**Deep-water autonomous underwater vehicle for seabed survey**

**Who needs it, and why**
- Survey contractors who map cable routes and wrecks from small ships. Towed sonar is too slow for them in deep water.

**Performance**
- Works untethered down to 3,000 m.
- Surveys for 24 h at 3 knots, on an average of 600 W. Top speed is 6 knots, with 600 N of static thrust.
- Carries the customers' suite: side-scan, multibeam, sub-bottom profiler, camera with lamp, water probe and obstacle sonar.
- The two side-scan arrays are 1,215 x 86 mm, each held by four M6 screws spread over 1,095 mm.

**Handling**
- Fits a cradle space 5.8 m long, 0.65 m wide and 0.8 m high, antennas up and fins straight.
- Weighs at most 700 kg in air.
- Hangs from two 4.75 t shackles (22 mm pins), with 10.5 kN on each, shock loads in a swell included.
- Stands on deck at 45 °C, then works in water near 2 °C.

**Safety and upkeep**
- Comes up by itself after a leak or a loss of power. This must not trigger on deck.
- Recharges without a pressure seal being opened.
- A damaged fin is changed on deck with hand tools.

**Volume and cost**
- Eight vehicles a year.
- Built hardware, without instruments and cells: €90,000 per vehicle. New tooling: €20,000 in all.

**Maker**
- A marine-robotics firm with its own machining (turning up to 300 mm diameter), assembly and test tank. Suppliers cover welding, casting, forging, extrusion, sheet work, plastics forming and moulding, composites, printing and electronics.

---

## What the brief asks in numbers

- 3,000 m of sea is about 30 MPa.
- 24 h x 600 W = 14.4 kWh, which is four blocks of 3.6 kWh.
- At 6 knots a hard-over fin sees about 300 N: 4.9 kPa x 0.048 m² x a lift coefficient of 1.27.
- A submerged vehicle weighs what it displaces, so the 700 kg limit also caps the displaced volume.

## Keep little dry and flood the rest

| Choice | Alternative | Why it loses |
|---|---|---|
| Flooded hull, 465 mm across, with two dry housings | One dry hull | Its 4.0 m parallel part alone displaces 699 kg, so with nose and tail it breaks the mass limit |
| Housings in 7075 | Grade 2 titanium | Yields near 275 MPa; the wall needs 277 |
| | Grade 5 titanium | Strong enough, but large forgings work against the €90,000 |
| Four fins in an X | Fins upright and level | Tips 385 mm from the axis make it 770 mm wide; the X is 560 |
| Oil-filled drives | Dry drives | 30 MPa on a 20 mm shaft pushes with 9.4 kN; oil at 0.5 bar over the sea, with 16 N |
| ABS skins | Glass-epoxy | About 1.9 kg/l against 1.05, so more foam, and a mould for each shape |

## Housings that a 300 mm lathe can turn

The tubes are 296 mm outside and 262 inside. Hoop stress at the bore is 2 x 30 x 148² / (148² − 131²) = 277 MPa. I order the 7075 forgings over-aged (T73) and allow 300 MPa. Even an endless tube would buckle only near 36 MPa: E/(4(1 − ν²)) x (17/139.5)³. A ring between the battery blocks halves the free length of the longer tube.

Domed caps carry two O-rings each, squeezed by 19 %. The ports stand in a crown 46 mm thick. Acetal saddles hold the housings and insulate them from the frame. Hard anodising and zinc anodes protect them.

## Steering and thrust

**Fins.** The shaft lies at 18 % of the mean chord, so a free fin trails. With the flow stalled, the load acts near 40 % of the chord, 65 mm behind the shaft: 300 N x 0.065 m = 19.5 N m. The motor gives 0.27 N m x 100 x about 0.75 = 20 N m. Friction in the bushes adds about 3 N m (2,000 N x 0.15 x 0.01 m), so this worst case draws on the 30 N m peak. The reducer is rated for 25 N m, 37 at peak. Two bushes carry the side load, and a tongue and slot pass the torque. The slot has 0.06 mm of play and the bushes 0.1 mm, so some side load can still reach the reducer's output bearing; that is to be tested.

**Propeller.** A direct-drive motor gives 16 N m at 1,200 rpm, which is 2.0 kW. A gearbox would add a wearing part for torque that a 140 mm motor already has. At 200 mm pitch the screw advances 4.0 m/s without slip; 6 knots is 3.1 m/s. Paired angular-contact bearings take thrust both ways.

## Floating level, and coming home

Syntactic foam of 0.42 kg/l survives the depth and lifts 0.6 kg per litre. The parts add up to 608 kg, above my first budget of 550, against 616 kg displaced. Steel trim bars are sawn to length in the tank.

A permanent magnet holds a 10 kg steel weight with 1,200 N, twelve times its weight, and needs no power to do so. A controller with its own cells releases it when the safety line goes dead deeper than 5 m, so it stays put on deck. That adds 8.5 kg of lift.

## Skins that move on a metal frame

I allow ABS 0.2 % of growth on deck and 0.4 % of shrinkage at depth. A main panel 2,030 mm long grows 2.0 mm at each end, into gaps of 2.5. Long panels are fixed at the middle and slotted elsewhere. The shorter side panels can grow by 1.3 mm together where they meet, which would shut a seam of 1 mm, so theirs is 1.5 mm wide. Acetal washers under most skin screws stand on the rails, so those screws don't clamp the skin.

## Pieces and processes for eight a year

| Pieces | Material | Process | What it asks of the shape |
|---|---|---|---|
| Side, belly, main and tail panels | ABS | Cut flat, rolled hot | One radius |
| Nose, top cover, tail cones | ABS | Formed over plugs | Open shells, trimmed afterwards |
| Band rings, cone ring | 6061-T6 | Milled from tube slices and plate | Features reached from the faces or drilled from the rim |
| Rails | 6061-T6 | Extruded | Two sections |
| Decks, shelf, chassis | 5052-H32 | Laser-cut, folded | 4 mm sheet, 6 mm inside bends |
| Housings | 7075-T6 in the list, ordered T73 | Turned from forgings | Under 300 mm |
| Floats | Syntactic foam | Routed from blocks | Mostly slabs of constant section |
| Fins, window, hatches | PA12 | Powder printed | No tooling |
| Drive bodies | 6061-T6 | Turned, then milled | Bearing seats cut true to the spigots |
| Shafts | Stainless 316 | Turned, then milled | Keyways and flats open to the side |
| Propeller | A356 | Investment cast | Die parts along the blade edges |
| Saddles, bushes | Acetal | Routed, turned | Plain bores |
| Drop and trim weights | S235 | Turned, sawn | Plain bar |

Sonars, navigation units, cells, motors, reducers, bearings, seals and plugs are bought.

## Cables and oil

Leads run in channels under the main rails and through 36 mm holes in the saddles. Power ports are M20 and signal ports M16, so their plugs can't be swapped. Each fin's driver board sits in its actuator's oil, so one 48 V and CAN cable serves all four, by way of a junction box. It uses ceramic capacitors, since hollow parts would collapse. Two sprung compensators feed oil to the actuators and the thruster.

## Building and opening it

1. Stack the batteries, build the electronics rack, close both housings and check that they hold a vacuum.
2. Add saddles, floats and main rails, then the payload bay and its sensors.
3. Join the tail bay with its navigation units. Bolt the four actuators and the thruster to one bulkhead, and add them behind it.
4. Lay the harness, fill with oil, fit skins and fins, and trim in salt water.

Charging and data use a socket under a dorsal hatch. To open a housing, the crew take off the main skins and the whole tail, then slide the housings out aft. That is slow, and I accept it for a job that charging never needs.

## Check against the brief

Two changes asked for below are still missing from the model that follows: those to the drop weight and the battery. Both hold up its release.

| Target | Verdict |
|---|---|
| 3,000 m | To be tested. The tube is at 277 of 300 MPa and the caps are estimated just under 290, and both depend on the T73 temper. The bore closes by some 0.4 mm there, onto a ring with 0.1 mm of play; that bending and the caps have to be worked out first |
| 24 h at 3 knots on 600 W | Missed in the cold and as the cells age: 14.4 kWh covers it exactly, with no reserve for cold or ageing. A tenth lost to cold and another to age ask for 14.4 / (0.9 x 0.9) = 17.8 kWh, so each block must hold 4.5 kWh and be replaced once it has aged by a tenth; the loss near 2 °C is to be tested, and 3.6 kWh more at 0.2 kWh/kg weigh 18 kg, which costs 18 / 0.6 = 30 l of foam |
| 6 knots, 600 N | To be tested, once drag and thrust are calculated |
| Survey suite and arrays | Met as drawn; every unit has its seat, and each array its four M6 threads over 1,095 mm. The arrays' 7 mm holes leave 0.5 mm each way, and the threads' positions take 0.25; whether the array's own growth fits the rest is to be asked of its maker |
| 5.8 x 0.65 x 0.8 m | Met: 5.19 x 0.56 x 0.71 m, whip upright and fins straight. No brake holds the fins, and at their ±30° stops they span 0.71 m, so the cradle needs pins for the 8 mm holes in their tips |
| 700 kg | To be weighed. The parts add up to 608 kg; the heavier blocks and drop weight, with 30 + 19 = 49 l of foam, make it 608 + 18 + 11 + 49 x 0.42 = 658 kg, and room for that foam has yet to be found in the flooded bays |
| 10.5 kN per shackle | To be proof-lifted. The eye's net section bears 10,500 / (2 x 14 x 14) = 27 MPa, and its eight M8 screws 10,500 / (8 x 36.6) = 36 MPa; the rings and rail joints still need their sums |
| 45 °C deck, 2 °C sea | Met for the gaps at the long panels' ends (2.0 mm into 2.5; 1.3 into 1.5 on the belly pan), and for the seam between the shorter side panels: 1.3 mm of growth into 1.5. How hot the cells get when charged on deck must be worked out. The rest is to be tested |
| Comes up by itself, never on deck | To be tested for a loss of power or a small leak: 8 kg of reserve plus 8.5 kg. Missed if the electronics housing fills, since it takes in some 25 kg of water (29 l inside, less 5 l of contents). The drop weight must give over 25 − 8 = 17 kg of lift. Steel finds no room for that, but tungsten alloy in today's 1.25 l gives 1.25 x (17 − 1) = 20 kg, at the cost of (20 − 8.5) / 0.6 = 19 l more foam; the magnet's hold and the battery housing's own intake have to be worked out with it |
| Recharge with seals closed | Met: the wet-mate socket lies outside both housings |
| Fin change on deck | Met: two screws, if the cradle leaves 61 mm under a lower tip and is open at its sides, as the fin slides 86 mm off its shaft at 45°. That makes the height 0.77 m |
| €90,000 and €20,000 | Not costed. 7075, rolled skins and printed fins serve it, but the parts, forming plugs, extrusion dies and propeller die have to be priced before release |

Two margins are thin. Buoyancy reserve is 1.3 %, so trimming is part of every build. The centre of gravity lies only 11 mm below that of buoyancy, which gives at most 608 x 9.81 x 0.011 = 66 N m of righting moment. The propeller's rated 16 N m would heel the vehicle by about 14°, and the fins can hold that off only once it moves. Tungsten low down and the new foam high up must widen those 11 mm; by how much is still to be calculated.

design.py (build123d, millimetres) builds the pieces and their assembly, and ends with product, the parts list, where each made piece names the folder of its shop programs. Its other words: bodies: what moves as one, the first standing still; joins: how the copies of a body hold; joints: a tree, each at 0 in the pose drawn; holds_by: the pair that keeps a setting, or hand, or load; couples: gears, screws, belts and cables; cables: drawn only; order: each copy with the way it comes from, and how far; show: about six seconds of the product at work; stands: false if it is held, hung or bolted down; comes_out: pulls right out; yearly: how many are made in a year; spec: the ratings, loads, sizes and flows of such a product; drives: what moves each axis; balances: it walks, flies, swims or balances; unit: two parts of one bought reducer or screw; tolerances: datums, sizes and fits that matter, by piece. Part 1 of 5:

FILE: design.py
"""Pieces are drawn and placed in the hull's frame: x to starboard, y up, z the station aft of the nose.
Angles round the hull count from the top toward starboard. The hull floods; only the two pressure housings are dry.
Every screw that goes into metal is set with a medium thread locker, which also keeps the sea out of its thread."""
import math
from collections import defaultdict, namedtuple
from contextlib import contextmanager
from functools import cache

from build123d import *


# ---- Hull
HULL_R, SKIN, SEAM = 232.5, 5, 1.5
SEAT_R = HULL_R - SKIN
SKIN_SHRINK, LONG_PANEL = 0.004, 1000  # by this share ABS shrinks on the frame, in the cold and the pressure of 3,000 m
SKIN_GROWTH, FIXED_MIDDLE, PAYLOAD_GAP, MAIN_GAP = 0.002, 200, 1.5, 2.5  # and by this share it grows, 30 K warmer on deck; the gaps at the long panels' ends take that up
AXIS_HEIGHT = 280.2  # the tips of the lower fins touch the floor
RING_A, RING_B, RING_C = 385, 1695, 3770  # the middles of the three bands
BAND = 40
NOSE_END, PAYLOAD_FRONT, PAYLOAD_BACK = RING_A - BAND / 2, RING_A + BAND / 2, RING_B - BAND / 2
MAIN_FRONT, MAIN_BACK, TAIL_FRONT = RING_B + BAND / 2, RING_C - BAND / 2, RING_C + BAND / 2
PANEL_SEAM, CONE_FRONT, CONE_END = 972, 4380, 5055
NOSE = [(0, 0), (100, 36), (188, 155), (HULL_R, NOSE_END - 1)]  # radius and station where its arcs meet
OGIVE = 1450  # radius of the tail cone's side
WINDOW_LOW, WINDOW_HIGH, WINDOW_CORNER = -22, 135, 14
WINDOW_HEEL = 1.5  # rounds the inner rim of its flange, which would run out to a knife edge
WINDOW_SIDE = [(140, WINDOW_LOW), (139, 50), (92, WINDOW_HIGH)]
WINDOW_SCREWS = [(40, 150), (88, 150), (130, 104), (154, 45), (150, -30), (55, -37)]
HUMP_AT, HUMP_TOP, HUMP_ARC, HUMP_AXIS, HUMP_BLEND = 795, 296, 700, 212, 25
BLISTER_AT, BLISTER_RISE, BLISTER_ARC, BLISTER_R, BLISTER_BLEND = 4600, 14, 600, 90, 30
DOME_AT, DOME_D, DOME_TOP, WHIP_AT, WHIP_D = 905, 50, 326, 800, 11
HATCH_AT, HATCH_D, HATCH_SCREW_X, HATCH_SCREW_SPAN, HATCH_SEAT = 1212, 170, 33, 110, 49.5
TRANSPONDER_D, WINDOW_PANE, CLIPPED_CORNER = 80, 3, 8
KEY_SEAT, KEY_STEM, KEY_BEAD, KEY_CATCH, KEY_EYE, KEY_CORD, KEY_WELL = 16, 12, 0.7, 7, 22, 5, (64, 36)  # the key lies flush in the hatch's port side
TAIL_HATCH, TAIL_HATCH_ANGLE, TAIL_HATCH_SCREWS, TAIL_HATCH_X, TAIL_HATCH_SEAT = (3835, 4060), 30, (3860, 4015), 96, 8
GUARD, MODEM_AT, MODEM_D, STROBE_AT, STROBE_D = (4080, 4195), 4232, 64, 4325, 40
ARRAY, ARRAY_ANGLE, ARRAY_WIDE = (2030, 3245), 95, 86
EYE_LONG, EYE_WIDE, EYE_FOOT, EYE_WEB, EYE_HOLE, EYE_R, EYE_HIGH, EYE_PITCH, EYE_ROWS = 112, 50, 240, 14, 38, 33, 261, 23, 32
BOLLARD_AT, BOLLARD_BOLT = RING_B + 8, RING_B + 43

# ---- Frame, but for the bands and the ribs of the main rails
UPPER_RAIL, LOWER_RAIL, MAIN_RAIL, TAIL_RAIL = 36, 114, 60, 45
RAIL_WIDE, MAIN_RAIL_WIDE, RAIL_FLANGE, BAR_WIDE, BAR_R, RAIL_BOLT_R, RIB = 104, 100, 7, 20, 198, 208, 12
LAP_R, LAP_NOTCH, LONG_LIP, LAP_ROW, LONG_LAP_ROWS = 200, 154, 50, 17, (14, 38)  # the rails' flanges lap tongues on the rings; rows count from the band
RING_BORE, LIP, LIP_WALL, NOSE_LIP, NOSE_LIP_R, PAD_Y = 380, 35, 8, 27, 226, 202
EDGE_BREAK = 0.3  # on the rims of the bands, and round the ends of the lips and tongues
RING_D, RING_D_THICK, RING_D_R, RING_D_BORE = 4372, 32, 227, 184
RING_D_WINDOW = (36, RING_D_BORE / 2 + 14, RING_BORE / 2, 14)  # half its angle, inner and outer radius, corner
SADDLE_THICK, SADDLE_RECESS, SADDLE_SCREW_X, SADDLE_NOTCH = 30, 20, 28, 14
CABLE_WAY_R, CABLE_WAY_D = 172, 36
BEAM_WIDE, BEAM_THICK, BEAM_R, ARRAY_SCREWS = 80, 8, 186, (2090, 2560, 2860, 3185)
ARRAY_HOLE, ARRAY_THREAD_ZONE = 7, 0.5  # ISO 273 coarse for M6, and the position that the beam's threads hold
BEAM_FLOAT, BEAM_FLOAT_THICK, BEAM_FLOAT_SCREWS, BEAM_FLOAT_SINK = (3250, 3655), 27, (3395, 3510), 10
DECK, DECK_BEND, DECK_LAP = 4, 6, 16
POST_D, POST_HIGH = 24, 88
WEB_THICK, WEB_INNER, WEB_OUTER, WEB_SCREWS = 12, 105, 175, (120, 160)
SHELF_Y, SHELF_FRONT, SHELF_WIDE, SHELF_BOLTS = -10, 110, 150, ((200, -32), (193, -62))
SHELF_CORNER, STAY_WIDE, STAY_END, STAY_LEG, STAY_BOLT_Y = 20, 20, 10, 16, -196

# ---- Pressure housings
TUBE_R, TUBE_BORE_R, TUBE_MOUTH, MOUTH_ANGLE = 148, 131, 5, 20  # the lathe swings 300
BATTERY_TUBE, RACK_TUBE = (1798, 2786), (3154, 3636)
CAP_FLANGE, CAP_SPIGOT, CAP_BORE_R, CAP_KNEE, DOME_R, CAP_HIGH, CAP_FLOOR, CAP_FLAT_R = 36, 36, 112, 14, 131, 100, 54, 76
BLIND_HIGH, BLIND_FLOOR, BLIND_FLAT_R, BLIND_KNEE = 140, 124, 28, 20
CAP_PLAY, CAP_RELIEF, CAP_GROOVES, CAP_GROOVE_WIDE, CAP_GROOVE_DEEP, CAP_GROOVE_ROOT, BACKUP_RING = 0.05, 5, (-32.5, -21.5), 8, 4.3, 0.8, 1.5
CAP_BOLT_R, CAP_BOLTS, TIE_R, PORT_R, CAP_CORD = 139.5, 8, 118, 60, 5.33  # AS568-376 O-rings, stretched by 2.6 %
SIGNAL_PORT, POWER_PORT, PORT_DEEP = 16, 20, 15  # no power plug fits a signal socket
SADDLE_SEAT = CAP_FLANGE - SADDLE_RECESS
SADDLES = [end + way * (SADDLE_SEAT + SADDLE_THICK / 2) for tube in (BATTERY_TUBE, RACK_TUBE) for end, way in zip(tube, (-1, 1))]
END_PLATE, BLOCK_D, BLOCK_LONG, SLEEVE_HOLE, STIFFENER, STIFFENER_BORE_R = 12, 258, 215, 9.4, 20, 90
CHASSIS_LONG, CHASSIS_WIDE, CHASSIS_Y, CHASSIS_TAB, CHASSIS_BOLT = 384, 244, -16, 36, (78, 8)
SHOE_X, SHOE_HIGH, SHOE_LONG, SHOE_SCREW_X, SHOE_SCREWS, SHOE_GAP, GAP_PAD = 110, 40, 360, 116, (30, 130, 230, 330), 1.5, 2
FAN_SIZE, FAN_THICK, FAN_HOLES, FAN_SCREW_Y = 80, 25, 71.5, -12
LEAK_Y, LEAK_PROBE, LEAK_LEAD_X, LEAK_DRAIN_X = -125.5, (28, 11, 4), 10, -20
BOARD_SIZE, BOARD_HOLES, BOARD_LIFT, PCB = (90, 76), (80, 66), 6, 1.6

# ---- Instruments behind the skins
SONAR_AT, GAUGE_AT, NOSE_DRAINS = 200, 290, (200, 320)
PROBE_AT, PROBE_ASIDE, PROBE_D, PROBE_LONG, PROBE_DUCT = 770, 130, 32, 120, 12
WEIGHT_AT, LAMP_AT, CAMERA_AT, PROJECTOR_AT, RECEIVER_AT, PROFILER_AT = 540, 710, 835, 1055, 1285, 1470
WEIGHT_D, WEIGHT_HIGH, GUIDE_X, MAGNET_D, MAGNET_HIGH, ARMATURE = 170, 56, 55, 65, 40, 10
GUIDE_D, GUIDE_LONG, GUIDE_HOLE = 12, 118, 14
TRIM_AT, TRIM_X, TRIM_BAR, AFT_TRIM_AT, AFT_TRIM_BAR, TRIM_HIGH, TRIM_SCREWS = 570, 125, (250, 60), 4220, (150, 80), 50, (-30, 30)  # a bar's length and width
RADIO_AT, FORE_BOX_AT, RELEASE_AT, HUB_AT, NAV_AT, AFT_BOX_AT, OIL_AT, BACKUP_AT = 805, 1000, 1000, 1020, 3970, 4130, 4215, 3937
NAV_POSTS, NAV_PLATE, NAV_PLATE_THICK, LOG_BOLT_R, INS_BOLT_R, NAV_DOWEL_R = 78, 190, 10, 70, 85, 55
PIN_SEAT_D, PIN_SLOT_LONG, PIN_SEAT_DEEP = 6.05, 8, 7

# ---- Fins and their actuators. Heights count from the hull's axis
FIN_AT, FIN_ANGLES, FIN_RANGE, FIN_STOP, FIN_RATIO = 4600, (45, 135, 225, 315), 25, 30, 100  # the shaft lies at 18 % of the mean chord, so that a free fin trails
FIN_ROOT, FIN_TIP = (120, -165, 256, 44), (385, 0, 232, 22)  # height, leading edge, trailing edge, thickness
FIN_TIP_HOLE, FIN_TIP_HOLE_AT = 8, 70
FIN_GAP, STOCK_D, STOCK_FLAT, STOCK_FLAT_FROM, STOCK_TOP, FIN_SCREWS, FIN_SCREW_SEAT = 3, 20, 6, 225, 305, (255, 290), 13
NECK_D, NECK_RAMP, SHIM = 18, 15, 1
CASE_R, CASE_FLAT, CASE_PORT_FLAT, CHAMBER_R, DRIVE_R, CASE_BOLT_R = 44, 38, 41, 34, 26, 39
CAP_FOOT, CASE_FOOT, CAP_INSIDE, CASE_PORT, MOTOR_FOOT, MOTOR_TOP, BELT, BELT_R = 46, 53, 56, 70, 78, 92, (94, 142), 54
GEAR_FOOT, GEAR_PILOT, GEAR_FLANGE, GEAR_R, GEAR_LONG, GEAR_BOLT_R, OUTPUT_BOLT_R = 108, 6, 23, 31, 26.5, 28, 13.5  # a flat strain wave unit of size 17, 62 x 26.5
INPUT_D, INPUT_BEARING, INPUT_BEARING_WIDE, COUPLING_R, COUPLING_THICK, TONGUE, TONGUE_PLAY = 10, 19, 5, 21, 10, (7, 6), 0.06
CASE_TOP, HEAD_FLANGE, HEAD_TOP, STOP_PIN_AT, WIRE_WAY_R = 159, 169, 203, 152.3, 31.5  # the stop pin clears the encoder's head over the shaft's whole end play
CASE_MOUNTS, CASE_DOWELS = ([(y, z) for y in (-31, 31) for z in heights] for heights in ((102, 134), (118,)))  # a driver reaches the screws past the thruster
FIN_SEAL, BUSH_LONG, BUSH_R, BUSH_FLANGE, BLEED_R = 179, 12, 12, 2, 27
FIN_BOARD_R, FIN_BOARD_HOLE_R, FIN_BOARD_LIFT = 27, 22, 4

# ---- Thruster, but for the propeller's blades
BULKHEAD, BULKHEAD_THICK, BULKHEAD_R, THRUSTER_PILOT = FIN_AT + CASE_FLAT, 16, 182, 100
COVER = BULKHEAD + BULKHEAD_THICK
MOTOR_CASE, MOTOR_R, STATOR_R, MOTOR_BOLT_R, THRUSTER_BOLT_R, THRUSTER_PORT_R = (COVER + 24, 4816), 83, 70, 76.5, 84, 36
FRONT_BEARING, STACK, THRUST_BEARINGS, HOUSING_END = 4675, (4711, 4781), 4930, 4970
SEAL_D, SEAL_LONG, SEAT_LONG, SEAL_WASHER, RESOLVER_LONG = 22, 37.5, 10, 2, 16  # a DIN 24960 face seal of the short form, seat included
BEARING_BORE, BEARING_OUTSIDE, BEARING_WIDE, CARRIER_BOLT_R, TAIL_RING_FRONT = 25, 52, 15, 34, 4962
HUB, HUB_R, PROPELLER_D, PITCH, BLADES, BLADE_ANGLE, PROPELLER_SEAT = (5059, 5121), (60, 53), 370, 200, 3, 18, 18
BLADE = [(34, 50, 15), (70, 60, 12), (105, 66, 9), (140, 60, 6.5), (168, 44, 4.5), (PROPELLER_D / 2, 18, 3)]  # radius, chord, thickness
HUB_DRUM, HUB_HOLLOW, HUB_KEYWAY, SHAFT_END, LENGTH = 45, (24, 50, 34), (6.03, 11.8), 5144, 5190  # the keyway is to DIN 6885

PITCHES = {3: 0.5, 4: 0.7, 5: 0.8, 6: 1, 8: 1.25, 10: 1.5, 12: 1.75, 16: 2}
CLEAR = {3: 3.4, 4: 4.5, 5: 5.5, 6: 6.6, 8: 9, 10: 11}
CORE = {3: 2.5, 4: 3.3, 5: 4.2, 6: 5, 8: 6.8, 10: 8.5}
COUNTERBORE = {4: 8, 5: 10, 6: 11, 8: 15, 10: 18}
PORT_PITCH, CONNECTOR, DOWEL_PRESS, CLINCH_D, WASHER = 1.5, 50, 0.02, 8.7, {5: 1, 6: 1.6}
UP_FROM, DOWN_FROM = (Align.CENTER, Align.CENTER, Align.MIN), (Align.CENTER, Align.CENTER, Align.MAX)
FLIP = Rot(0, 180, 0)


def sin(angle):
    return math.sin(math.radians(angle))


def cos(angle):
    return math.cos(math.radians(angle))


def span(start, end):
    return end - start


def radial(station, angle, r, aside=0):
    """A place on a radius of the hull: its z points outward and its x aft."""
    return Location(Plane((r * sin(angle), r * cos(angle), station), x_dir=(0, 0, 1), z_dir=(sin(angle), cos(angle), 0))) * Pos(0, aside, 0)


def polar(r, angles, z=0, face=Location()):
    return [Pos(r * sin(a), r * cos(a), z) * face for a in angles]


def evenly(count, first=0):
    return [first + 360 * k / count for k in range(count)]


def both_sides(*angles):
    return [side * a for a in angles for side in (1, -1)]


def cone_radius(station, inset=0):
    return math.sqrt((OGIVE - inset) ** 2 - (station - CONE_FRONT) ** 2) - OGIVE + HULL_R


def on_cone(station, angle):
    return radial(station, angle, cone_radius(station)) * Rot(0, math.degrees(math.asin((station - CONE_FRONT) / OGIVE)), 0)


@cache
def nose_arcs(inset=0):
    """The nose's side in the plane XZ, as arcs that run into each other."""
    arcs, way = [], Vector(1, 0, 0)
    for a, b in zip(NOSE, NOSE[1:]):
        arcs.append(Edge.make_tangent_arc((a[0], 0, a[1]), way, (b[0], 0, b[1])))
        way = arcs[-1] % 1
    return [Edge.make_three_point_arc(*(arc @ t + Vector(-(arc % t).Z, 0, (arc % t).X) * inset for t in (0, 0.5, 1))) for arc in arcs]


def on_nose(angle, r=None, station=None):
    """A place on the nose, square to it, at a radius or at a station."""
    arc = next(arc for arc in nose_arcs() if ((arc @ 1).X >= r if r else (arc @ 1).Z >= station))
    centre = arc.arc_center
    r = r or centre.X + math.sqrt(arc.radius ** 2 - (station - centre.Z) ** 2)
    lean = math.degrees(math.acos((r - centre.X) / arc.radius))
    return radial(centre.Z - arc.radius * sin(lean), angle, r) * Rot(0, -lean, 0)


# ---- Skin fixings: station, angle, kind. Plugs are the pale and dark discs, cups the small black ones
Fixing = namedtuple("Fixing", "station angle kind")
FIXING_HOLE = {"plug": (23, 30), "dark plug": (23, 30), "cup": (13.5, 20), "pale cup": (13.5, 20), "button": (CLEAR[6], 0), "bolt": (CLEAR[8], 0), "vent": (8, 0)}  # bore, countersink
UPPER_OFFSET, LOWER_OFFSET, MAIN_OFFSET, STRIP_OFFSET, TAIL_OFFSET = 6.5, 6.5, 10.5, 8, 8
FRONT_ROW, REAR_ROW, BELLY_ROW = (PAYLOAD_FRONT + 38, PANEL_SEAM - 38), (1014, 1322, 1622), (462, 637, 812, 1014, 1220, 1422, 1622)
MAIN_ROW, FLANK_ROW, TAIL_ROW = [1808 + 368 * k for k in range(6)], (1920, 2700, 3340), (3850, 4168, 4335)
STRIP_ROW = [FLANK_ROW[0] + span(*FLANK_ROW[::2]) * k // 5 for k in range(1, 5)]
STARBOARD_FIXINGS = [
    *[(s, 26, "button") for s in (FRONT_ROW[0], 625, 1002, 1066)],
    *[(s, UPPER_RAIL - UPPER_OFFSET, "plug") for s in (1240, REAR_ROW[2])],
    (PAYLOAD_BACK - 23, 8, "plug"),
    *[(s, UPPER_RAIL + UPPER_OFFSET, "dark plug" if s in (FRONT_ROW[1], REAR_ROW[1]) else "plug") for s in FRONT_ROW + REAR_ROW],
    *[(s, LOWER_RAIL - LOWER_OFFSET, "dark plug" if s == REAR_ROW[0] else "plug") for s in FRONT_ROW + REAR_ROW],
    *[(s, 85, "vent") for s in (PAYLOAD_FRONT + 112, PANEL_SEAM - 112)],
    *[(s, LOWER_RAIL + LOWER_OFFSET, "cup") for s in BELLY_ROW],
    *[(s, a, "dark plug" if s in MAIN_ROW[::5] else "plug") for s in MAIN_ROW for a in (MAIN_RAIL - MAIN_OFFSET, 180 - MAIN_RAIL + MAIN_OFFSET)],
    *[(s, MAIN_RAIL + MAIN_OFFSET, "plug") for s in FLANK_ROW],
    *[(s, 180 - MAIN_RAIL - MAIN_OFFSET, "plug") for s in FLANK_ROW[::2]],
    *[(s, 180 - MAIN_RAIL - STRIP_OFFSET, "pale cup") for s in STRIP_ROW],  # these hold the strip under the flank array
    *[(MAIN_FRONT + 26, a, "plug") for a in (34, 90, 180 - 34)],
    *[(s, a, "cup") for s in TAIL_ROW[:2] for a in (TAIL_RAIL - TAIL_OFFSET, 180 - TAIL_RAIL + TAIL_OFFSET)],
    *[(TAIL_FRONT + 23, a, "plug") for a in (62, 180 - 62)],
    *[(s, a, "plug") for s in TAIL_ROW[1:2] for a in (TAIL_RAIL + TAIL_OFFSET, 180 - TAIL_RAIL - TAIL_OFFSET)],
]
FIXINGS = [Fixing(s, side * a % 360, kind) for s, a, kind in STARBOARD_FIXINGS for side in (1, -1)]
NOSE_CUPS = [on_nose(a, station=NOSE_END - 15) for a in evenly(10, 18)]
FRONT_CUPS, END_CUPS = [(CONE_FRONT + 14, a) for a in evenly(8, 22.5)], [(4990, a) for a in evenly(4)]
EYE_BOLTS = [(x, (k - 1.5) * EYE_PITCH) for x in (-EYE_ROWS / 2, EYE_ROWS / 2) for k in range(4)]
WINDOW_PLACES = [on_nose(math.degrees(math.atan2(side * x, y)), r=math.hypot(x, y)) for x, y in WINDOW_SCREWS for side in (1, -1)]
HATCH_LEGS = [(HATCH_AT + s, x) for s in both_sides(HATCH_SCREW_SPAN / 2) for x in both_sides(HATCH_SCREW_X)]
TAIL_HATCH_LEGS = [(s, x) for s in TAIL_HATCH_SCREWS for x in both_sides(TAIL_HATCH_X)]
GUARD_SCREWS = (GUARD[0] + 60, GUARD[1] - 15)


def between(angle, first, last):
    return (angle - first) % 360 < last - first


def fixings(front, back, first=0, last=360):
    return [f for f in FIXINGS if front < f.station < back and between(f.angle, first, last)]


def eye_bolts(ring, y=HULL_R):
    return [radial(ring + s, 0, y, x) for x, s in EYE_BOLTS]


# ---- Features. Each hole starts at its place and runs along that place's -z
def holes(places, d, depth):
    with Locations(*(place * Pos(0, 0, 1) for place in places)):
        Cylinder(d / 2, depth + 1, align=DOWN_FROM, mode=Mode.SUBTRACT)


def tapped(places, d, depth, pitch=None):
    """Blind threads, drilled three pitches deeper."""
    holes(places, d, depth)
    holes(places, d - pitch if pitch else CORE[d], depth + 3 * (pitch or PITCHES[d]))


def threaded(places, d, depth, pitch=None):
    """Threads that go right through; coarse, unless a pitch is given."""
    holes(places, d, depth)


def reamed(places, d, depth):
    """Holes for dowels."""
    holes(places, d, depth)


def counterbored(places, d, depth, sunk):
    holes(places, CLEAR[d], depth)
    holes(places, COUNTERBORE[d], sunk)


def countersunk(places, d, sink, depth):
    if not sink:
        return holes(places, d, depth)
    cutter = Solid.revolve(half_section((0, 1), (sink / 2 + 1, 1), (d / 2, (d - sink) / 2), (d / 2, -depth), (0, -depth)), 360, Axis.Z)
    with Locations(*places):
        add(cutter, rotation=(0, 0, 40), mode=Mode.SUBTRACT)


def slotted(run, d, sink, depth):
    """A slot along x, from the first of a run of places to the last."""
    along, mouth = run[-1].position - run[0].position, sink + 2 if sink else d
    with BuildPart() as cutter:
        with BuildSketch(Plane.XY.offset(-1)):
            SlotOverall(along.length + mouth, mouth)
        extrude(amount=(mouth - d) / 2 or 1, taper=45 if sink else 0)
        extrude(cutter.faces().sort_by(Axis.Z)[-1], amount=depth)
    add(Pos(along / 2) * run[0] * FLIP * cutter.part, mode=Mode.SUBTRACT)


def studs(places, d, high):
    with Locations(*places):
        Cylinder(d / 2, high, align=UP_FROM)


def half_section(*corners):
    """The half section of a turned piece, from its corners: radius, z and, where it has one, a chamfer."""
    points = []
    for before, corner, after in zip(corners[-1:] + corners[:-1], corners, corners[1:] + corners[:1]):
        at = Vector(corner[0], 0, corner[1])
        points += [at + (Vector(to[0], 0, to[1]) - at).normalized() * corner[2] for to in (before, after)] if len(corner) > 2 else [at]
    return Face(Wire.make_polygon(points))


def groove(r, floor, start, end):
    return [(r, start), (floor, start), (floor, end), (r, end)]


def sector(inner, outer, first, last):
    half = (last - first) / 2
    with BuildSketch() as sketch:
        with BuildLine():
            for r in (inner, outer):
                CenterArc((0, 0), r, 90 - half, 2 * half)
            for a in both_sides(half):
                Line((inner * sin(a), inner * cos(a)), (outer * sin(a), outer * cos(a)))
        make_face()
    return Rot(0, 0, -first - half) * sketch.sketch


def notches(angles, wide, floor, mode=Mode.SUBTRACT, corner=0):
    """Slots from a radius outward, in the sketch at hand."""
    with Locations(*(Rot(0, 0, -a) * Pos(0, floor + HULL_R / 2) for a in angles)):
        if corner:
            RectangleRounded(wide, HULL_R, corner, mode=mode)
        else:
            Rectangle(wide, HULL_R, mode=mode)


def arc_angle(length, r=HULL_R):
    return math.degrees(length / r)


def corners_near(sketch, test):
    return [v for v in sketch.vertices() if test(v.X, v.Y, math.hypot(v.X, v.Y))]


# ================================================================ Skins
# Windows (front, back, first, last) and the clipped front corners, given by their angles, are cut flat; openings after rolling
Panel = namedtuple("Panel", "front back first last windows openings clipped", defaults=((), (), ()))
Opening = namedtuple("Opening", "station long wide aside", defaults=(0, 0))  # round, if it has no width
SkinHole = namedtuple("SkinHole", "place d sink off_middle", defaults=(0,))
HALF_SEAM, HALF_RIB, OPENING_CORNER = arc_angle(SEAM / 2), arc_angle(RIB / 2 + 0.75, SEAT_R), 6.5
SIDE_EDGES, BELLY_EDGES = (UPPER_RAIL + HALF_SEAM, LOWER_RAIL - HALF_SEAM), (LOWER_RAIL + HALF_SEAM, 360 - LOWER_RAIL - HALF_SEAM)
FRONT_SIDE = Panel(PAYLOAD_FRONT + PAYLOAD_GAP, PANEL_SEAM - SEAM, *SIDE_EDGES, clipped=SIDE_EDGES)
REAR_SIDE = Panel(PANEL_SEAM, PAYLOAD_BACK - PAYLOAD_GAP, *SIDE_EDGES, [(PAYLOAD_BACK - 29, PAYLOAD_BACK, 30, 48)])
BELLY_PAN = Panel(FRONT_SIDE.front, REAR_SIDE.back, *BELLY_EDGES, clipped=BELLY_EDGES,
                  openings=[Opening(CAMERA_AT, 100), Opening(PROJECTOR_AT, 270, 80), Opening(RECEIVER_AT, 114, 240), Opening(PROFILER_AT, 176), Opening(LAMP_AT, 80),
                            Opening(WEIGHT_AT, WEIGHT_D + 20), Opening(PROBE_AT, PROBE_D + 8, aside=PROBE_ASIDE)])
MAIN_TOP = Panel(MAIN_FRONT + MAIN_GAP, MAIN_BACK - MAIN_GAP, -MAIN_RAIL + HALF_RIB, MAIN_RAIL - HALF_RIB)
MAIN_SIDE = Panel(MAIN_TOP.front, MAIN_TOP.back, MAIN_RAIL + HALF_RIB, 180 - MAIN_RAIL - HALF_RIB, clipped=[MAIN_RAIL + HALF_RIB],
                  openings=[Opening(sum(ARRAY) / 2, span(*ARRAY) + 4 * MAIN_GAP, ARRAY_WIDE + 2 * MAIN_GAP, (SEAT_R - 1) * sin(ARRAY_ANGLE - 90))])
TAIL_TOP = Panel(TAIL_FRONT + 1, CONE_FRONT - SEAM, -TAIL_RAIL + HALF_SEAM, TAIL_RAIL - HALF_SEAM, [(*TAIL_HATCH, -TAIL_HATCH_ANGLE, TAIL_HATCH_ANGLE)],
                 [Opening(MODEM_AT, MODEM_D + 4), Opening(STROBE_AT, STROBE_D + 4)])
TAIL_SIDE = Panel(TAIL_TOP.front, TAIL_TOP.back, TAIL_TOP.first + 90, TAIL_TOP.last + 90)
TAIL_BELLY = Panel(TAIL_TOP.front, TAIL_TOP.back, TAIL_TOP.first + 180, TAIL_TOP.last + 180, openings=[Opening(NAV_AT, 196)])


def skin_holes(front, back, first, last, origin):
    """Place, bore and countersink of each screw hole in a stretch of the parallel skin; in a long panel also how far it lies from the middle."""
    found = [(radial(f.station, f.angle, HULL_R), *FIXING_HOLE[f.kind]) for f in fixings(front, back, first, last)]
    if between(0, first, last):
        bolts = [*eye_bolts(RING_A), *eye_bolts(RING_C), radial(BOLLARD_BOLT, 0, HULL_R)]
        found += [(place, *FIXING_HOLE["bolt"]) for place in bolts if front < place.position.Z < back]
        found += [(radial(s, 0, HULL_R), CLEAR[4], 0) for s in GUARD_SCREWS if front < s < back]
    return [SkinHole(Pos(0, 0, -origin) * place, d, sink, (place.position.Z - (front + back) / 2) * (span(front, back) > LONG_PANEL)) for place, d, sink in found]


def drill_skin(found):
    """A long panel is fixed at its middle. Its other holes are slots, in which it slides both ways"""
    fixed = [hole for hole in found if abs(hole.off_middle) < FIXED_MIDDLE]
    for size in {(hole.d, hole.sink) for hole in fixed}:
        countersunk([hole.place for hole in fixed if (hole.d, hole.sink) == size], *size, 2 * SKIN)
    for place, d, sink, off_middle in (hole for hole in found if abs(hole.off_middle) >= FIXED_MIDDLE):
        warm, cold = (math.copysign(math.ceil(2 * share * abs(off_middle)) / 2, way * off_middle) for share, way in ((SKIN_GROWTH, -1), (SKIN_SHRINK, 1)))
        steps = math.ceil(abs(span(warm, cold)) / min(2, d / 6))
        slotted([Pos(0, 0, warm + span(warm, cold) * k / steps) * place for k in range(steps + 1)], d, sink, 2 * SKIN)


def opening_outline(panel, opening):
    """Square to the panel's middle, over its crown."""
    outline = RectangleRounded(opening.long, opening.wide, OPENING_CORNER) if opening.wide else Circle(opening.long / 2)
    return radial(opening.station - panel.front, (panel.first + panel.last) / 2, HULL_R, opening.aside) * outline


def rolled_panel(panel):
    outlines = [opening_outline(panel, opening) for opening in panel.openings]
    with BuildPart() as skin:
        extrude(sector(SEAT_R, HULL_R, panel.first, panel.last), amount=span(panel.front, panel.back))
        for front, back, first, last in panel.windows:
            extrude(Pos(0, 0, front - panel.front) * sector(SEAT_R - 1, HULL_R + 1, first, last), amount=span(front, back), mode=Mode.SUBTRACT)
        for outline in outlines:
            extrude(outline, amount=80, both=True, mode=Mode.SUBTRACT)
        for a in panel.clipped:
            with Locations(radial(0, a, SEAT_R)):
                Box(CLIPPED_CORNER * math.sqrt(2), CLIPPED_CORNER * math.sqrt(2), 3 * SKIN, rotation=(0, 0, 45), mode=Mode.SUBTRACT)
        drill_skin(skin_holes(*panel[:4], panel.front))
    return skin.part


def make_front_side_panel():
    return rolled_panel(FRONT_SIDE)


def make_port_front_panel():
    return mirror(make_front_side_panel(), Plane.YZ)


def make_starboard_side_panel():
    return rolled_panel(REAR_SIDE)


def make_port_side_panel():
    return mirror(make_starboard_side_panel(), Plane.YZ)


def make_belly_pan():
    return rolled_panel(BELLY_PAN)


def make_main_panel():
    return rolled_panel(MAIN_TOP)


def make_starboard_flank_panel():
    return rolled_panel(MAIN_SIDE)


def make_port_flank_panel():
    return mirror(make_starboard_flank_panel(), Plane.YZ)


def make_tail_top_panel():
    return rolled_panel(TAIL_TOP)


def make_tail_side_panel():
    return rolled_panel(TAIL_SIDE)


def make_tail_belly_panel():
    return rolled_panel(TAIL_BELLY)


@cache
def nose_body(inset):
    arcs = nose_arcs(inset)
    rim, end = arcs[-1] @ 1, NOSE[-1][1]
    closing = Wire.make_polygon([rim, rim + (arcs[-1] % 1) * 2, (0, 0, end + 2), arcs[0] @ 0], close=False)
    with BuildPart() as body:
        revolve(Rot(0, 0, -90) * Face(Wire([*arcs, *closing.edges()])), Axis.Z)
        split(bisect_by=Plane.XY.offset(end), keep=Keep.BOTTOM)
    return body.part


def window_outline(grow=0):
    with BuildSketch() as outline:
        with BuildLine():
            for side in (1, -1):
                ThreePointArc(*((side * x, y) for x, y in WINDOW_SIDE))
            for x, y in WINDOW_SIDE[::2]:
                Line((-x, y), (x, y))
        make_face()
        fillet(outline.vertices(), WINDOW_CORNER)
        if grow:
            offset(amount=grow)
    return outline.sketch


NOSE_HOLES = [*[SkinHole(place, *FIXING_HOLE["cup"]) for place in NOSE_CUPS], *[SkinHole(place, 4, 0) for place in WINDOW_PLACES], *skin_holes(0, NOSE_END, -90, 90, 0),
              *[SkinHole(on_nose(180, station=s), 16, 0) for s in NOSE_DRAINS]]  # these flood and drain the nose


def make_nose_shell():
    outer, inner, window = nose_body(0), nose_body(SKIN), window_outline()
    with BuildPart() as shell:
        add(outer)
        add(inner, mode=Mode.SUBTRACT)
        extrude(window, amount=200, mode=Mode.SUBTRACT)
        drill_skin(NOSE_HOLES)
    return shell.part


def make_nose_window():
    """Its pane is one wavelength of the sonar thick, and its flange lies inside the shell."""
    outer, pane, seat, flange = (nose_body(inset) for inset in (0, WINDOW_PANE, SKIN + 0.1, SKIN + 10))
    sight, rim, opening = (extrude(window_outline(grow), amount=200) for grow in (-0.8, 24, -8))
    glass, frame, hollow = (outer - nose_body(SKIN + 2)) & sight, (seat - flange) & rim, pane & opening
    with BuildPart() as window:
        add(frame)
        fillet(window.edges().filter_by(lambda edge: all(body.shell().distance_to(edge @ 0.5) < 0.01 for body in (flange, rim))), WINDOW_HEEL)
        add(glass)
        add(hollow, mode=Mode.SUBTRACT)
        holes([place * Pos(0, 0, -SKIN) for place in WINDOW_PLACES], 2.8, 12)
    return window.part


def spindle(high, arc, inset):
    """A swelling along z about the origin: its crown stands at y = high, on an arc of that radius."""
    tip = 4
    half = math.sqrt((arc - inset) ** 2 - (arc - high + tip) ** 2)
    with BuildPart() as swelling:
        with BuildSketch(Plane.YZ):
            with BuildLine():
                ThreePointArc((-tip, -half), (inset - high, 0), (-tip, half))
                Polyline((-tip, half), (0, half), (0, -half), (-tip, -half))
            make_face()
        revolve(axis=Axis.Z)
    return swelling.part


COVER_FRONT, COVER_LONG, COVER_FOOT = BELLY_PAN.front, span(BELLY_PAN.front, BELLY_PAN.back), HULL_R * cos(UPPER_RAIL - HALF_SEAM) - 1.2
COVER_OPENINGS = [(HATCH_AT, HATCH_D + 2), (DOME_AT, DOME_D + 2)]
COVER_HOLES = skin_holes(PAYLOAD_FRONT, PAYLOAD_BACK, -UPPER_RAIL, UPPER_RAIL, COVER_FRONT) + [SkinHole(radial(WHIP_AT - COVER_FRONT, 0, HUMP_TOP), 18, 0)]


@cache
def humped_body(inset, past=0):
    hump = Pos(0, HUMP_AXIS, HUMP_AT - COVER_FRONT) * spindle(HUMP_TOP - HUMP_AXIS, HUMP_ARC, inset)
    with BuildPart() as body:
        with Locations((0, 0, -past)):
            Cylinder(HULL_R - inset, COVER_LONG + 2 * past, rotation=(0, 0, -90), align=UP_FROM)
        add(hump)
        fillet(body.edges().filter_by(GeomType.BSPLINE), HUMP_BLEND + inset)
    return body.part


def make_top_cover():
    outer, inner = humped_body(0), humped_body(SKIN, 10)
    with BuildPart() as cover:
        add(outer)
        add(inner, mode=Mode.SUBTRACT)
        with Locations((0, COVER_FOOT, 0)):
            Box(2 * HULL_R * sin(UPPER_RAIL - HALF_SEAM), HULL_R, 3 * COVER_LONG, align=(Align.CENTER, Align.MIN, Align.CENTER), mode=Mode.INTERSECT)
        for station, d in COVER_OPENINGS:
            holes([radial(station - COVER_FRONT, 0, HUMP_TOP)], d, 100)
        drill_skin(COVER_HOLES)
    return cover.part


CONE_TURNS = (-45, 135)  # the halves part in the plane of two fins
CONE_HOLES = [*[(Pos(0, 0, -CONE_FRONT) * on_cone(s, a - CONE_TURNS[0]), *FIXING_HOLE["cup"]) for s, a in FRONT_CUPS + END_CUPS if between(a - CONE_TURNS[0], -90, 90)],
              *[(radial(FIN_AT - CONE_FRONT, a, cone_radius(FIN_AT) + 3), STOCK_D + 5, 0) for a in (-90, 0, 90)]]


@cache
def cone_body(inset, blister=False, past=0):
    stations = (CONE_FRONT - past, (CONE_FRONT + CONE_END) / 2, CONE_END + past)
    side = [(-cone_radius(s, inset), s - CONE_FRONT) for s in stations]
    swelling = Pos(0, 0, -CONE_FRONT) * on_cone(BLISTER_AT, -CONE_TURNS[0]) * Pos(0, 0, BLISTER_RISE - BLISTER_R) * Rot(0, 90, 0) * Rot(0, 0, 90) * spindle(BLISTER_R, BLISTER_ARC, inset)
    swelling = split(swelling, Plane.XY.offset(15))
    with BuildPart() as body:
        with BuildSketch(Plane.YZ):
            with BuildLine():
                ThreePointArc(*side)
                Polyline(side[2], (0, side[2][1]), (0, -past), side[0])
            make_face()
        revolve(axis=Axis.Z)
        if blister:
            add(swelling)
            fillet(body.edges().filter_by(GeomType.BSPLINE), BLISTER_BLEND + inset)
    return body.part


def cone_half(blister):
    outer, inner = cone_body(0, blister), cone_body(SKIN, blister, 10)
    with BuildPart() as half:
        add(outer)
        add(inner, mode=Mode.SUBTRACT)
        split(bisect_by=Plane((0, SEAM / 2, 0), z_dir=(0, 1, 0)))
        for place, d, sink in CONE_HOLES:
            countersunk([place], d, sink, 3 * SKIN)
    return half.part


def make_upper_tail_cone():
    return cone_half(True)


def make_lower_tail_cone():
    return cone_half(False)


def hatch_legs(legs, front, deck, d):
    """Legs that stand on a deck"""
    feet, hull = [radial(s - front, 0, deck.height, x) for s, x in legs], Solid.make_cylinder(HULL_R, 600, Plane.XY.offset(-300))
    studs(feet, d, 60)
    add(hull, mode=Mode.INTERSECT)
    holes([foot * Pos(0, 0, 70) for foot in feet], CLEAR[6], 70)
    return feet


def make_service_hatch():
    """Covers the charge socket; the transponder looks through its middle, and a finger reaches the key through a well in its side."""
    disc, (bore, rim) = radial(0, 0, 0) * Cylinder(HATCH_D / 2, HULL_R + 1, align=UP_FROM), FIXING_HOLE["plug"]
    with BuildPart() as hatch:
        extrude(sector(SEAT_R, HULL_R, -30, 30), amount=HATCH_D, both=True)
        add(disc, mode=Mode.INTERSECT)
        feet = hatch_legs(HATCH_LEGS, HATCH_AT, UPPER_DECK, 36)
        countersunk([foot * Pos(0, 0, HATCH_SEAT + SKIN) for foot in feet], bore, rim + 2 * SKIN, 2 * SKIN)
        holes([radial(0, 0, HULL_R)], TRANSPONDER_D + 2, 14)
        with BuildSketch(radial(0, 0, HULL_R, KEY_SWITCH.aside)):
            SlotOverall(*KEY_WELL)
        extrude(amount=-25, mode=Mode.SUBTRACT)
    return hatch.part


def make_tail_hatch():
    """Covers the backup battery."""
    with BuildPart() as hatch:
        extrude(Pos(0, 0, 1) * sector(SEAT_R, HULL_R, HALF_SEAM - TAIL_HATCH_ANGLE, TAIL_HATCH_ANGLE - HALF_SEAM), amount=span(*TAIL_HATCH) - 2)
        feet = hatch_legs(TAIL_HATCH_LEGS, TAIL_HATCH[0], AFT_DECK, 30)
        holes([foot * Pos(0, 0, 70) for foot in feet], 24, 70 - TAIL_HATCH_SEAT)
    return hatch.part


def skin_washer(kind):
    """A countersunk washer that lies flush in the skin and takes an ISO 10642 M6 head. Its foot stands on the rail, so that the screw does not pinch the skin."""
    bore, rim = FIXING_HOLE[kind]
    with BuildPart() as washer:
        revolve(half_section((6.9, 0), (rim / 2 - 0.3, 0), (rim / 2 - 0.3, -0.3), (bore / 2 - 0.2, (bore - rim) / 2 - 0.2), (bore / 2 - 0.2, -SKIN),
                             (3.3, -SKIN), (3.3, -3.6)), Axis.Z)
    return washer.part


def make_skin_plug():
    return skin_washer("plug")


def make_skin_cup():
    return skin_washer("cup")


def eye_foot():
    return RectangleRounded(EYE_LONG, EYE_WIDE, 4)


def eye_web(past=0):
    """Its edges run from the ends of the foot to the ring round the eye."""
    rise, toe = span(EYE_FOOT, EYE_HIGH), EYE_LONG / 2
    lean = math.degrees(math.atan2(rise, toe) + math.asin(EYE_R / math.hypot(rise, toe)))
    touch, foot = (EYE_R * sin(lean), EYE_HIGH + EYE_R * cos(lean)), (toe + past * cos(lean), EYE_FOOT - past * sin(lean))
    with BuildSketch() as web:
        with BuildLine():
            ThreePointArc((-touch[0], touch[1]), (0, EYE_HIGH + EYE_R), touch)
            Polyline(touch, foot, (-foot[0], foot[1]), (-touch[0], touch[1]))
        make_face()
    return web.sketch


def make_lifting_eye():
    """Takes a 4.75 t shackle, whose pin is 22."""
    hull, foot = Rot(0, 90, 0) * Cylinder(HULL_R, 2 * EYE_LONG), eye_foot()
    with BuildPart() as eye:
        extrude(Pos(0, 0, EYE_FOOT) * foot, amount=-12)
        extrude(Plane.XZ * eye_web(), amount=EYE_WEB / 2, both=True)
        add(hull, mode=Mode.SUBTRACT)
        holes([Pos(0, -EYE_WEB / 2, EYE_HIGH) * Rot(90, 0, 0)], EYE_HOLE, EYE_WEB)
        holes([Pos(s, x, EYE_FOOT) for x, s in EYE_BOLTS], CLEAR[8], 12)
    return eye.part


def make_bollard_foot():
    with BuildPart() as foot:
        with BuildSketch():
            with Locations((32, 0)):
                SlotOverall(100, 26)
        extrude(amount=4)
        holes([Pos(x, 0, 4) for x in (0, BOLLARD_BOLT - BOLLARD_AT)], CLEAR[8], 4)
    return foot.part


def make_bollard():
    """Holds the recovery line's loop."""
    with BuildPart() as bollard:
        revolve(half_section((4.5, 0), (15, 0, 1), (15, 18, 3), (7.5, 18), (7.5, 9), (4.5, 9)), Axis.Z)
    return bollard.part


def make_modem_guard():
    """A ramp that lifts lines and weed over the modem."""
    hull = Pos(0, 0, -HULL_R) * Rot(0, 90, 0) * Cylinder(HULL_R, 600)
    with BuildPart() as guard:
        with BuildSketch(Plane.XZ):
            Polygon((0, -1), (span(*GUARD), -1), (span(*GUARD), 24), (0, 4), align=None)
        extrude(amount=8, both=True)
        add(hull, mode=Mode.SUBTRACT)
        holes([Pos(s - GUARD[0], 0, 0) * FLIP for s in GUARD_SCREWS], 2.8, 10)
    return guard.part


# ================================================================ Frame
Deck = namedtuple("Deck", "front back height rails turn screws")  # height of its face from the axis; rails: their angle from its middle; turn: 0 above, 180 below
UPPER_DECK = Deck(740, 1330, 178, UPPER_RAIL, 0, (770, 1100, 1290))
LOWER_DECK = Deck(440, 1620, 112, 180 - LOWER_RAIL, 180, (490, 850, 1180, 1550))
AFT_DECK = Deck(3830, 4360, 165, TAIL_RAIL, 0, (3900, 4290))
NAV_DECK = AFT_DECK._replace(turn=180)
PAYLOAD_RAILS, MAIN_RAILS, TAIL_RAILS = both_sides(UPPER_RAIL, LOWER_RAIL), both_sides(MAIN_RAIL, 180 - MAIN_RAIL), evenly(4, TAIL_RAIL)
RAIL_HALF, MAIN_RAIL_HALF = (math.degrees(math.asin(wide / 2 / (SEAT_R - RAIL_FLANGE))) for wide in (RAIL_WIDE, MAIN_RAIL_WIDE))
SADDLE_SCREW_ANGLE = math.degrees(math.asin(SADDLE_SCREW_X / SEAT_R))
# One side of a ring: its lip, the rails that butt there, the stations of their lap screws, and the angles of screw and tongue from a rail's middle
Side = namedtuple("Side", "lip rails rows screw tongue", defaults=((), (), 0, ()))
NOSE_SIDE, TAIL_FORE = Side(NOSE_LIP), Side(LIP, TAIL_RAILS)
PAYLOAD_FORE = Side(LIP, PAYLOAD_RAILS, [PAYLOAD_FRONT + LAP_ROW], 10.5, (8.6, 14.5))
PAYLOAD_AFT = PAYLOAD_FORE._replace(lip=LONG_LIP, rows=[PAYLOAD_BACK - row for row in LONG_LAP_ROWS])  # two rows, as the saddle leaves no way for a screw along the rail
MAIN_FORE = Side(LIP, MAIN_RAILS, [MAIN_FRONT + LAP_ROW], 9.5, (6.5, 12.4))
MAIN_AFT = MAIN_FORE._replace(rows=[MAIN_BACK - LAP_ROW])
RING_SIDES = {RING_A: (NOSE_SIDE, PAYLOAD_FORE), RING_B: (PAYLOAD_AFT, MAIN_FORE), RING_C: (MAIN_AFT, TAIL_FORE)}


def lap_places(side, rails, r, origin=0):
    return [radial(s - origin, a + off, r) for s in side.rows for a in rails for off in both_sides(side.screw)]


def rail_section(rib):
    with BuildSketch() as profile:
        Circle(SEAT_R)
        Circle(SEAT_R - RAIL_FLANGE, mode=Mode.SUBTRACT)
        notches([0], MAIN_RAIL_WIDE if rib else RAIL_WIDE, 0, Mode.INTERSECT)
        with Locations((0, BAR_R)):
            Rectangle(BAR_WIDE, SEAT_R - BAR_R - 2, align=(Align.CENTER, Align.MIN))
        if rib:
            with Locations((0, HULL_R)):
                Rectangle(RIB, SKIN + 2, align=(Align.CENTER, Align.MAX))
        fillet(corners_near(profile, lambda x, y, r: abs(abs(x) - BAR_WIDE / 2) < 0.01), 2)
    return profile.sketch


def rail(front, back, angles, laps=(), deck=None, rib=False):
    """An extruded rail, drilled alike on both edges so that one piece serves both sides."""
    offsets = {(f.station, abs(f.angle - a)) for a in angles for f in fixings(front + 1, back - 1, a - RAIL_HALF, a + RAIL_HALF)}
    with BuildPart() as bar:
        extrude(rail_section(rib), amount=span(front, back))
        threaded([radial(s - front, a, SEAT_R) for s, off in sorted(offsets) for a in both_sides(off)], 6, RAIL_FLANGE + 1)
        tapped([Pos(0, RAIL_BOLT_R, 0) * FLIP] + [Pos(0, RAIL_BOLT_R, span(front, back))] * (PAYLOAD_AFT not in laps), 10, 24)
        for side in laps:
            countersunk(lap_places(side, [0], SEAT_R, front), CLEAR[8], 18.6, RAIL_FLANGE + 1)
        if deck:
            tapped([radial(s - front, 0, BAR_R) * FLIP for s in deck.screws], 6, 15)
        if rib:
            countersunk([radial(s - front, a, SEAT_R) for s in SADDLES for a in both_sides(SADDLE_SCREW_ANGLE)], CLEAR[6], 14.4, RAIL_FLANGE + 1)
    return bar.part

def make_upper_rail():
    return rail(PAYLOAD_FRONT, PAYLOAD_BACK, [UPPER_RAIL], (PAYLOAD_FORE, PAYLOAD_AFT), UPPER_DECK)


def make_lower_rail():
    return rail(PAYLOAD_FRONT, PAYLOAD_BACK, [LOWER_RAIL], (PAYLOAD_FORE, PAYLOAD_AFT), LOWER_DECK)


def make_main_rail():
    return rail(MAIN_FRONT, MAIN_BACK, [MAIN_RAIL, 180 - MAIN_RAIL], (MAIN_FORE, MAIN_AFT), rib=True)


def make_tail_rail():
    return rail(TAIL_FRONT, RING_D, [TAIL_RAIL], deck=AFT_DECK)


def lip_section(side):
    """The seat for the skins, thick at the top for the bolts of the fittings. It is parted where a rail butts, and two tongues lie under the rail's flange."""
    with BuildSketch() as inside:
        Circle(SEAT_R - LIP_WALL)
        notches([0], 2 * HULL_R, PAD_Y)
        fillet(corners_near(inside, lambda x, y, r: abs(y - PAD_Y) < 0.01), 30)
    with BuildSketch() as lip:
        Circle(SEAT_R if side.rails else NOSE_LIP_R)
        add(inside.sketch, mode=Mode.SUBTRACT)
        if side.rails:
            notches(side.rails, LAP_NOTCH if side.tongue else RAIL_WIDE + 0.6, 0)
        for a in side.rails if side.tongue else ():
            for way in (1, -1):
                add(sector(LAP_R, SEAT_R - RAIL_FLANGE, *sorted(a + way * off for off in side.tongue)))
    return lip.sketch


def ring_frame(station):
    """The band, with a lip on each side. A rail is drawn against the band by a screw from the far side, and its flange is screwed to the tongues."""
    fore, aft = RING_SIDES[station]
    with BuildPart() as ring:
        Cylinder(HULL_R, BAND)
        Cylinder(RING_BORE / 2, BAND, mode=Mode.SUBTRACT)
        chamfer(ring.edges().filter_by(GeomType.CIRCLE), EDGE_BREAK)
        extrude(Pos(0, 0, -BAND / 2) * lip_section(fore), amount=fore.lip, dir=(0, 0, -1))
        extrude(Pos(0, 0, BAND / 2) * lip_section(aft), amount=aft.lip, dir=(0, 0, 1))
        levels = ring.faces().filter_by(Plane.XY).group_by(Axis.Z)
        chamfer(levels[0].edges() + levels[-1].edges(), EDGE_BREAK)
        counterbored(polar(RAIL_BOLT_R, aft.rails, -BAND / 2, FLIP), 10, BAND, 11)
        if station == RING_C:
            counterbored(polar(RAIL_BOLT_R, fore.rails, BAND / 2), 10, BAND, 11)
        threaded([place for side in (fore, aft) for place in lap_places(side, side.rails, SEAT_R - RAIL_FLANGE, station)], 8, span(LAP_R, SEAT_R - RAIL_FLANGE) + 0.5)
        in_lips = [f for f in fixings(station - BAND / 2 - LIP + 5, station + BAND / 2 + LIP - 5)]
        if in_lips:
            threaded([radial(f.station - station, f.angle, SEAT_R) for f in in_lips], 6, SEAT_R - PAD_Y + 2)
        if station == RING_B:
            tapped([radial(BOLLARD_AT - station, 0, HULL_R), radial(BOLLARD_BOLT - station, 0, HULL_R)], 8, 22)
        else:
            tapped(eye_bolts(0), 8, 22)
        if station == RING_A:
            threaded([Pos(0, 0, -station) * place * Pos(0, 0, -SKIN) for place in NOSE_CUPS], 6, 16)
            tapped([Pos(side * x, y, -BAND / 2) * FLIP for x, y in (*SHELF_BOLTS, (STAY_X, STAY_BOLT_Y)) for side in (1, -1)], 6, 15)
    return ring.part


def make_nose_ring():
    return ring_frame(RING_A)


def make_middle_ring():
    return ring_frame(RING_B)


def make_aft_ring():
    return ring_frame(RING_C)


WEB_BOLTS = [(r, a) for r in WEB_SCREWS for a in evenly(4)]


def lighten(angles, half, inner, outer, corner, mode=Mode.SUBTRACT):
    """Windows in the sketch at hand."""
    for a in angles:
        window = sector(inner, outer, a - half, a + half)
        add(window.faces()[0].fillet_2d(corner, window.vertices()), mode=mode)


def cone_ring_outline():
    with BuildSketch() as face:
        Circle(RING_D_R)
        Circle(RING_D_BORE / 2, mode=Mode.SUBTRACT)
        lighten(TAIL_RAILS, *RING_D_WINDOW)
    return face.sketch


def make_cone_ring():
    with BuildPart() as ring:
        extrude(cone_ring_outline(), amount=RING_D_THICK, dir=(0, 0, 1))
        counterbored(polar(RAIL_BOLT_R, TAIL_RAILS, RING_D_THICK), 10, RING_D_THICK, 11)
        countersunk([place for r, a in WEB_BOLTS for place in polar(r, [a], 0, FLIP)], CLEAR[6], 14, RING_D_THICK)
        tapped([Pos(0, 0, -RING_D) * on_cone(s, a) * Pos(0, 0, -SKIN) for s, a in FRONT_CUPS], 6, 12)
    return ring.part


CAP_SCREWS, CAP_MOUNTS = evenly(CAP_BOLTS, 22.5), evenly(4)


def saddle_outline():
    with BuildSketch() as face:
        Circle(SEAT_R - RAIL_FLANGE)
        notches(MAIN_RAILS, BAR_WIDE + 8, BAR_R - 5)
        notches(both_sides(ARRAY_ANGLE), ARRAY_WIDE + 10, BEAM_R)
        fillet(corners_near(face, lambda x, y, r: BEAM_R < r < BAR_R), 6.5)
        Circle(DOME_R + 1, mode=Mode.SUBTRACT)
        with Locations(*(Rot(0, 0, -a) * Pos(0, CAP_BOLT_R - SADDLE_NOTCH / 2) for a in CAP_SCREWS)):
            SlotCenterToCenter(SADDLE_NOTCH, SADDLE_NOTCH, rotation=90, mode=Mode.SUBTRACT)
        with Locations(*polar(CABLE_WAY_R, MAIN_RAILS)):
            Circle(CABLE_WAY_D / 2, mode=Mode.SUBTRACT)
        lighten(both_sides(25, 155), 19, 160, 204, 12)
    return face.sketch


def make_saddle():
    """Cradles a housing's cap, and insulates it from the rails. Its notches clear the cap's own screws."""
    with BuildPart() as saddle:
        extrude(saddle_outline(), amount=SADDLE_THICK, dir=(0, 0, 1))
        holes([FLIP], 2 * TUBE_R + 0.4, SADDLE_RECESS)
        holes(polar(CAP_BOLT_R, CAP_MOUNTS, SADDLE_THICK), CLEAR[6], SADDLE_THICK)
        tapped([radial(SADDLE_THICK / 2, a, SEAT_R - RAIL_FLANGE) for a in SADDLE_SCREWS], 6, 20)
        tapped([radial(SADDLE_THICK / 2, a, BEAM_R) for a in both_sides(ARRAY_ANGLE)], 8, 20)
    return saddle.part


SADDLE_SCREWS = both_sides(MAIN_RAIL - SADDLE_SCREW_ANGLE, 180 - MAIN_RAIL + SADDLE_SCREW_ANGLE)
BEAM = (SADDLES[0] - SADDLE_THICK / 2, SADDLES[3] + SADDLE_THICK / 2)
ARRAY_PLUG = RACK_TUBE[0] - CAP_HIGH - CONNECTOR - 40


def make_array_beam():
    with BuildPart() as beam:
        Box(span(*BEAM), BEAM_WIDE, BEAM_THICK, align=(Align.MIN, Align.CENTER, Align.MIN))
        countersunk([Pos(s - BEAM[0], 0, BEAM_THICK) for s in SADDLES], CLEAR[8], 18.6, BEAM_THICK)
        threaded([Pos(s - BEAM[0], 0, BEAM_THICK) for s in ARRAY_SCREWS + BEAM_FLOAT_SCREWS], 6, BEAM_THICK)
        holes([Pos(ARRAY_PLUG - BEAM[0], 0, BEAM_THICK)], 25, BEAM_THICK)
    return beam.part


# Units on the decks: name, station, offset to the side, screw size, screws (aft, aside), tips of the plugs (aft, aside, height, heading from aft)
Unit = namedtuple("Unit", "name station aside thread screws plugs", defaults=((),))
SQUARE = lambda along, across: [(a * along / 2, b * across / 2) for a in (-1, 1) for b in (-1, 1)]
PAIR = lambda along, across=0: [(-along / 2, -across / 2), (along / 2, across / 2)]
CAMERA = Unit("Camera", CAMERA_AT, 0, 6, PAIR(110), [(0, 68, 20, 90)])
PROJECTOR = Unit("Multibeam projector", PROJECTOR_AT, 0, 6, PAIR(280), [(65, -56, 20, 270)])
RECEIVER = Unit("Multibeam receiver", RECEIVER_AT, 0, 6, SQUARE(130, 80), [(79, 75, 20, 0), (-79, -90, 20, 180)])
PROFILER = Unit("Sub-bottom profiler", PROFILER_AT, 0, 6, SQUARE(130, 130), [(0, 96, 32, 90)])
LAMP = Unit("Lamp", LAMP_AT, 0, 6, PAIR(90), [(0, 58, 20, 90)])
MAGNET = Unit("Release magnet", WEIGHT_AT, 0, 6, PAIR(0, 86), [(50, -20, 20, 0)])
RELEASE = Unit("Release controller", RELEASE_AT, -110, 6, PAIR(100, 66), [(-85, 0, 28, 180), (85, 0, 28, 0)])
HUB_PLUGS = [(way * 87, aside, high, 90 - 90 * way) for way in (-1, 1) for high in (12, 30) for aside in (-22, 0, 22)]
PAYLOAD_HUB = Unit("Payload hub", HUB_AT, 108, 6, PAIR(100, 90), HUB_PLUGS)
RADIO = Unit("Radio unit", RADIO_AT, -46, 6, PAIR(80), [(70, 10, 40, 0), (70, -6, 20, 0)])
FORE_BOX = Unit("Junction box", FORE_BOX_AT, 0, 6, PAIR(60))
TRANSPONDER = Unit("Transponder", HATCH_AT, 0, 6, PAIR(50))
SOCKET = Unit("Charge socket", HATCH_AT, 62, 4, PAIR(20))
KEY_SWITCH = Unit("Key switch", HATCH_AT, -62, 4, PAIR(24))
BACKUP = Unit("Backup battery", BACKUP_AT, 0, 6, PAIR(0, 120))
MODEM = Unit("Acoustic modem", MODEM_AT, 0, 6, PAIR(84))
STROBE = Unit("Flasher", STROBE_AT, 0, 6, PAIR(0, 60))
AFT_BOX = FORE_BOX._replace(station=AFT_BOX_AT)
COMPENSATORS = [Unit("Oil compensator", OIL_AT, x, 6, PAIR(120)) for x in both_sides(50)]
OBSTACLE_SONAR = Unit("Obstacle sonar", SONAR_AT, 0, 6, SQUARE(130, 116))
GAUGE = Unit("Depth gauge", GAUGE_AT, -30, 4, PAIR(40))
PROBE = Unit("Water probe", PROBE_AT, PROBE_ASIDE, 6, PAIR(44, 30), [(44, 0, 20, 0)])
FOOT, GROMMET_HOLE, MODEM_WAY = 6, 40, (4035, 0)
TRIM_WEIGHTS = {LOWER_DECK: [(TRIM_AT, x) for x in both_sides(TRIM_X)], NAV_DECK: [(AFT_TRIM_AT, 0)]}
ANODES = {LOWER_DECK: [(1160, -130), (1585, 0)], NAV_DECK: [(4110, 0), (4330, 0)]}
BELLY_UNITS = [CAMERA, PROJECTOR, RECEIVER, PROFILER, LAMP, MAGNET, RELEASE, PAYLOAD_HUB, PROBE]  # screwed on and plugged from below, with only the belly pan off
DORSAL_UNITS = [BACKUP, MODEM, STROBE]  # screwed on from above, with only the tail hatch or the top panel off
DECK_UNITS = {LOWER_DECK: [], UPPER_DECK: [RADIO, FORE_BOX, TRANSPONDER, SOCKET, KEY_SWITCH], AFT_DECK: [AFT_BOX], NAV_DECK: COMPENSATORS}
DECK_POSTS = {UPPER_DECK: [(WHIP_AT, 0), (DOME_AT, 0)], NAV_DECK: [(NAV_AT + s, x) for s, x in SQUARE(2 * NAV_POSTS, 2 * NAV_POSTS)],
              LOWER_DECK: [(WEIGHT_AT + s, 0) for s in both_sides(GUIDE_X)]}


def deck_holes(deck):
    """Station, offset and diameter of what is cut through a deck's plate."""
    found = [(u.station + s, u.aside + x, CLEAR[u.thread]) for u in DECK_UNITS[deck] for s, x in u.screws]
    found += [(s, x, CLEAR[6 if deck == LOWER_DECK else 8]) for s, x in DECK_POSTS.get(deck, [])]
    found += {NAV_DECK: [(NAV_AT, 0, 180)], AFT_DECK: [(*MODEM_WAY, GROMMET_HOLE)], UPPER_DECK: [(850, 0, 50)],
              LOWER_DECK: [(s, x, 64) for s in (850, 1400, 1500) for x in both_sides(115)]}[deck]
    return found


TRIM_NUTS = {deck: [(s + along, x) for s, x in spots for along in TRIM_SCREWS] for deck, spots in TRIM_WEIGHTS.items()}
BELLY_NUTS, DORSAL_NUTS = ([(u.station + s, u.aside + x) for u in units for s, x in u.screws] for units in (BELLY_UNITS, DORSAL_UNITS))
DECK_NUTS = {LOWER_DECK: ANODES[LOWER_DECK] + TRIM_NUTS[LOWER_DECK] + BELLY_NUTS, NAV_DECK: ANODES[NAV_DECK] + TRIM_NUTS[NAV_DECK],
             AFT_DECK: TAIL_HATCH_LEGS + DORSAL_NUTS, UPPER_DECK: HATCH_LEGS}  # self-clinching, pressed in from the inner face
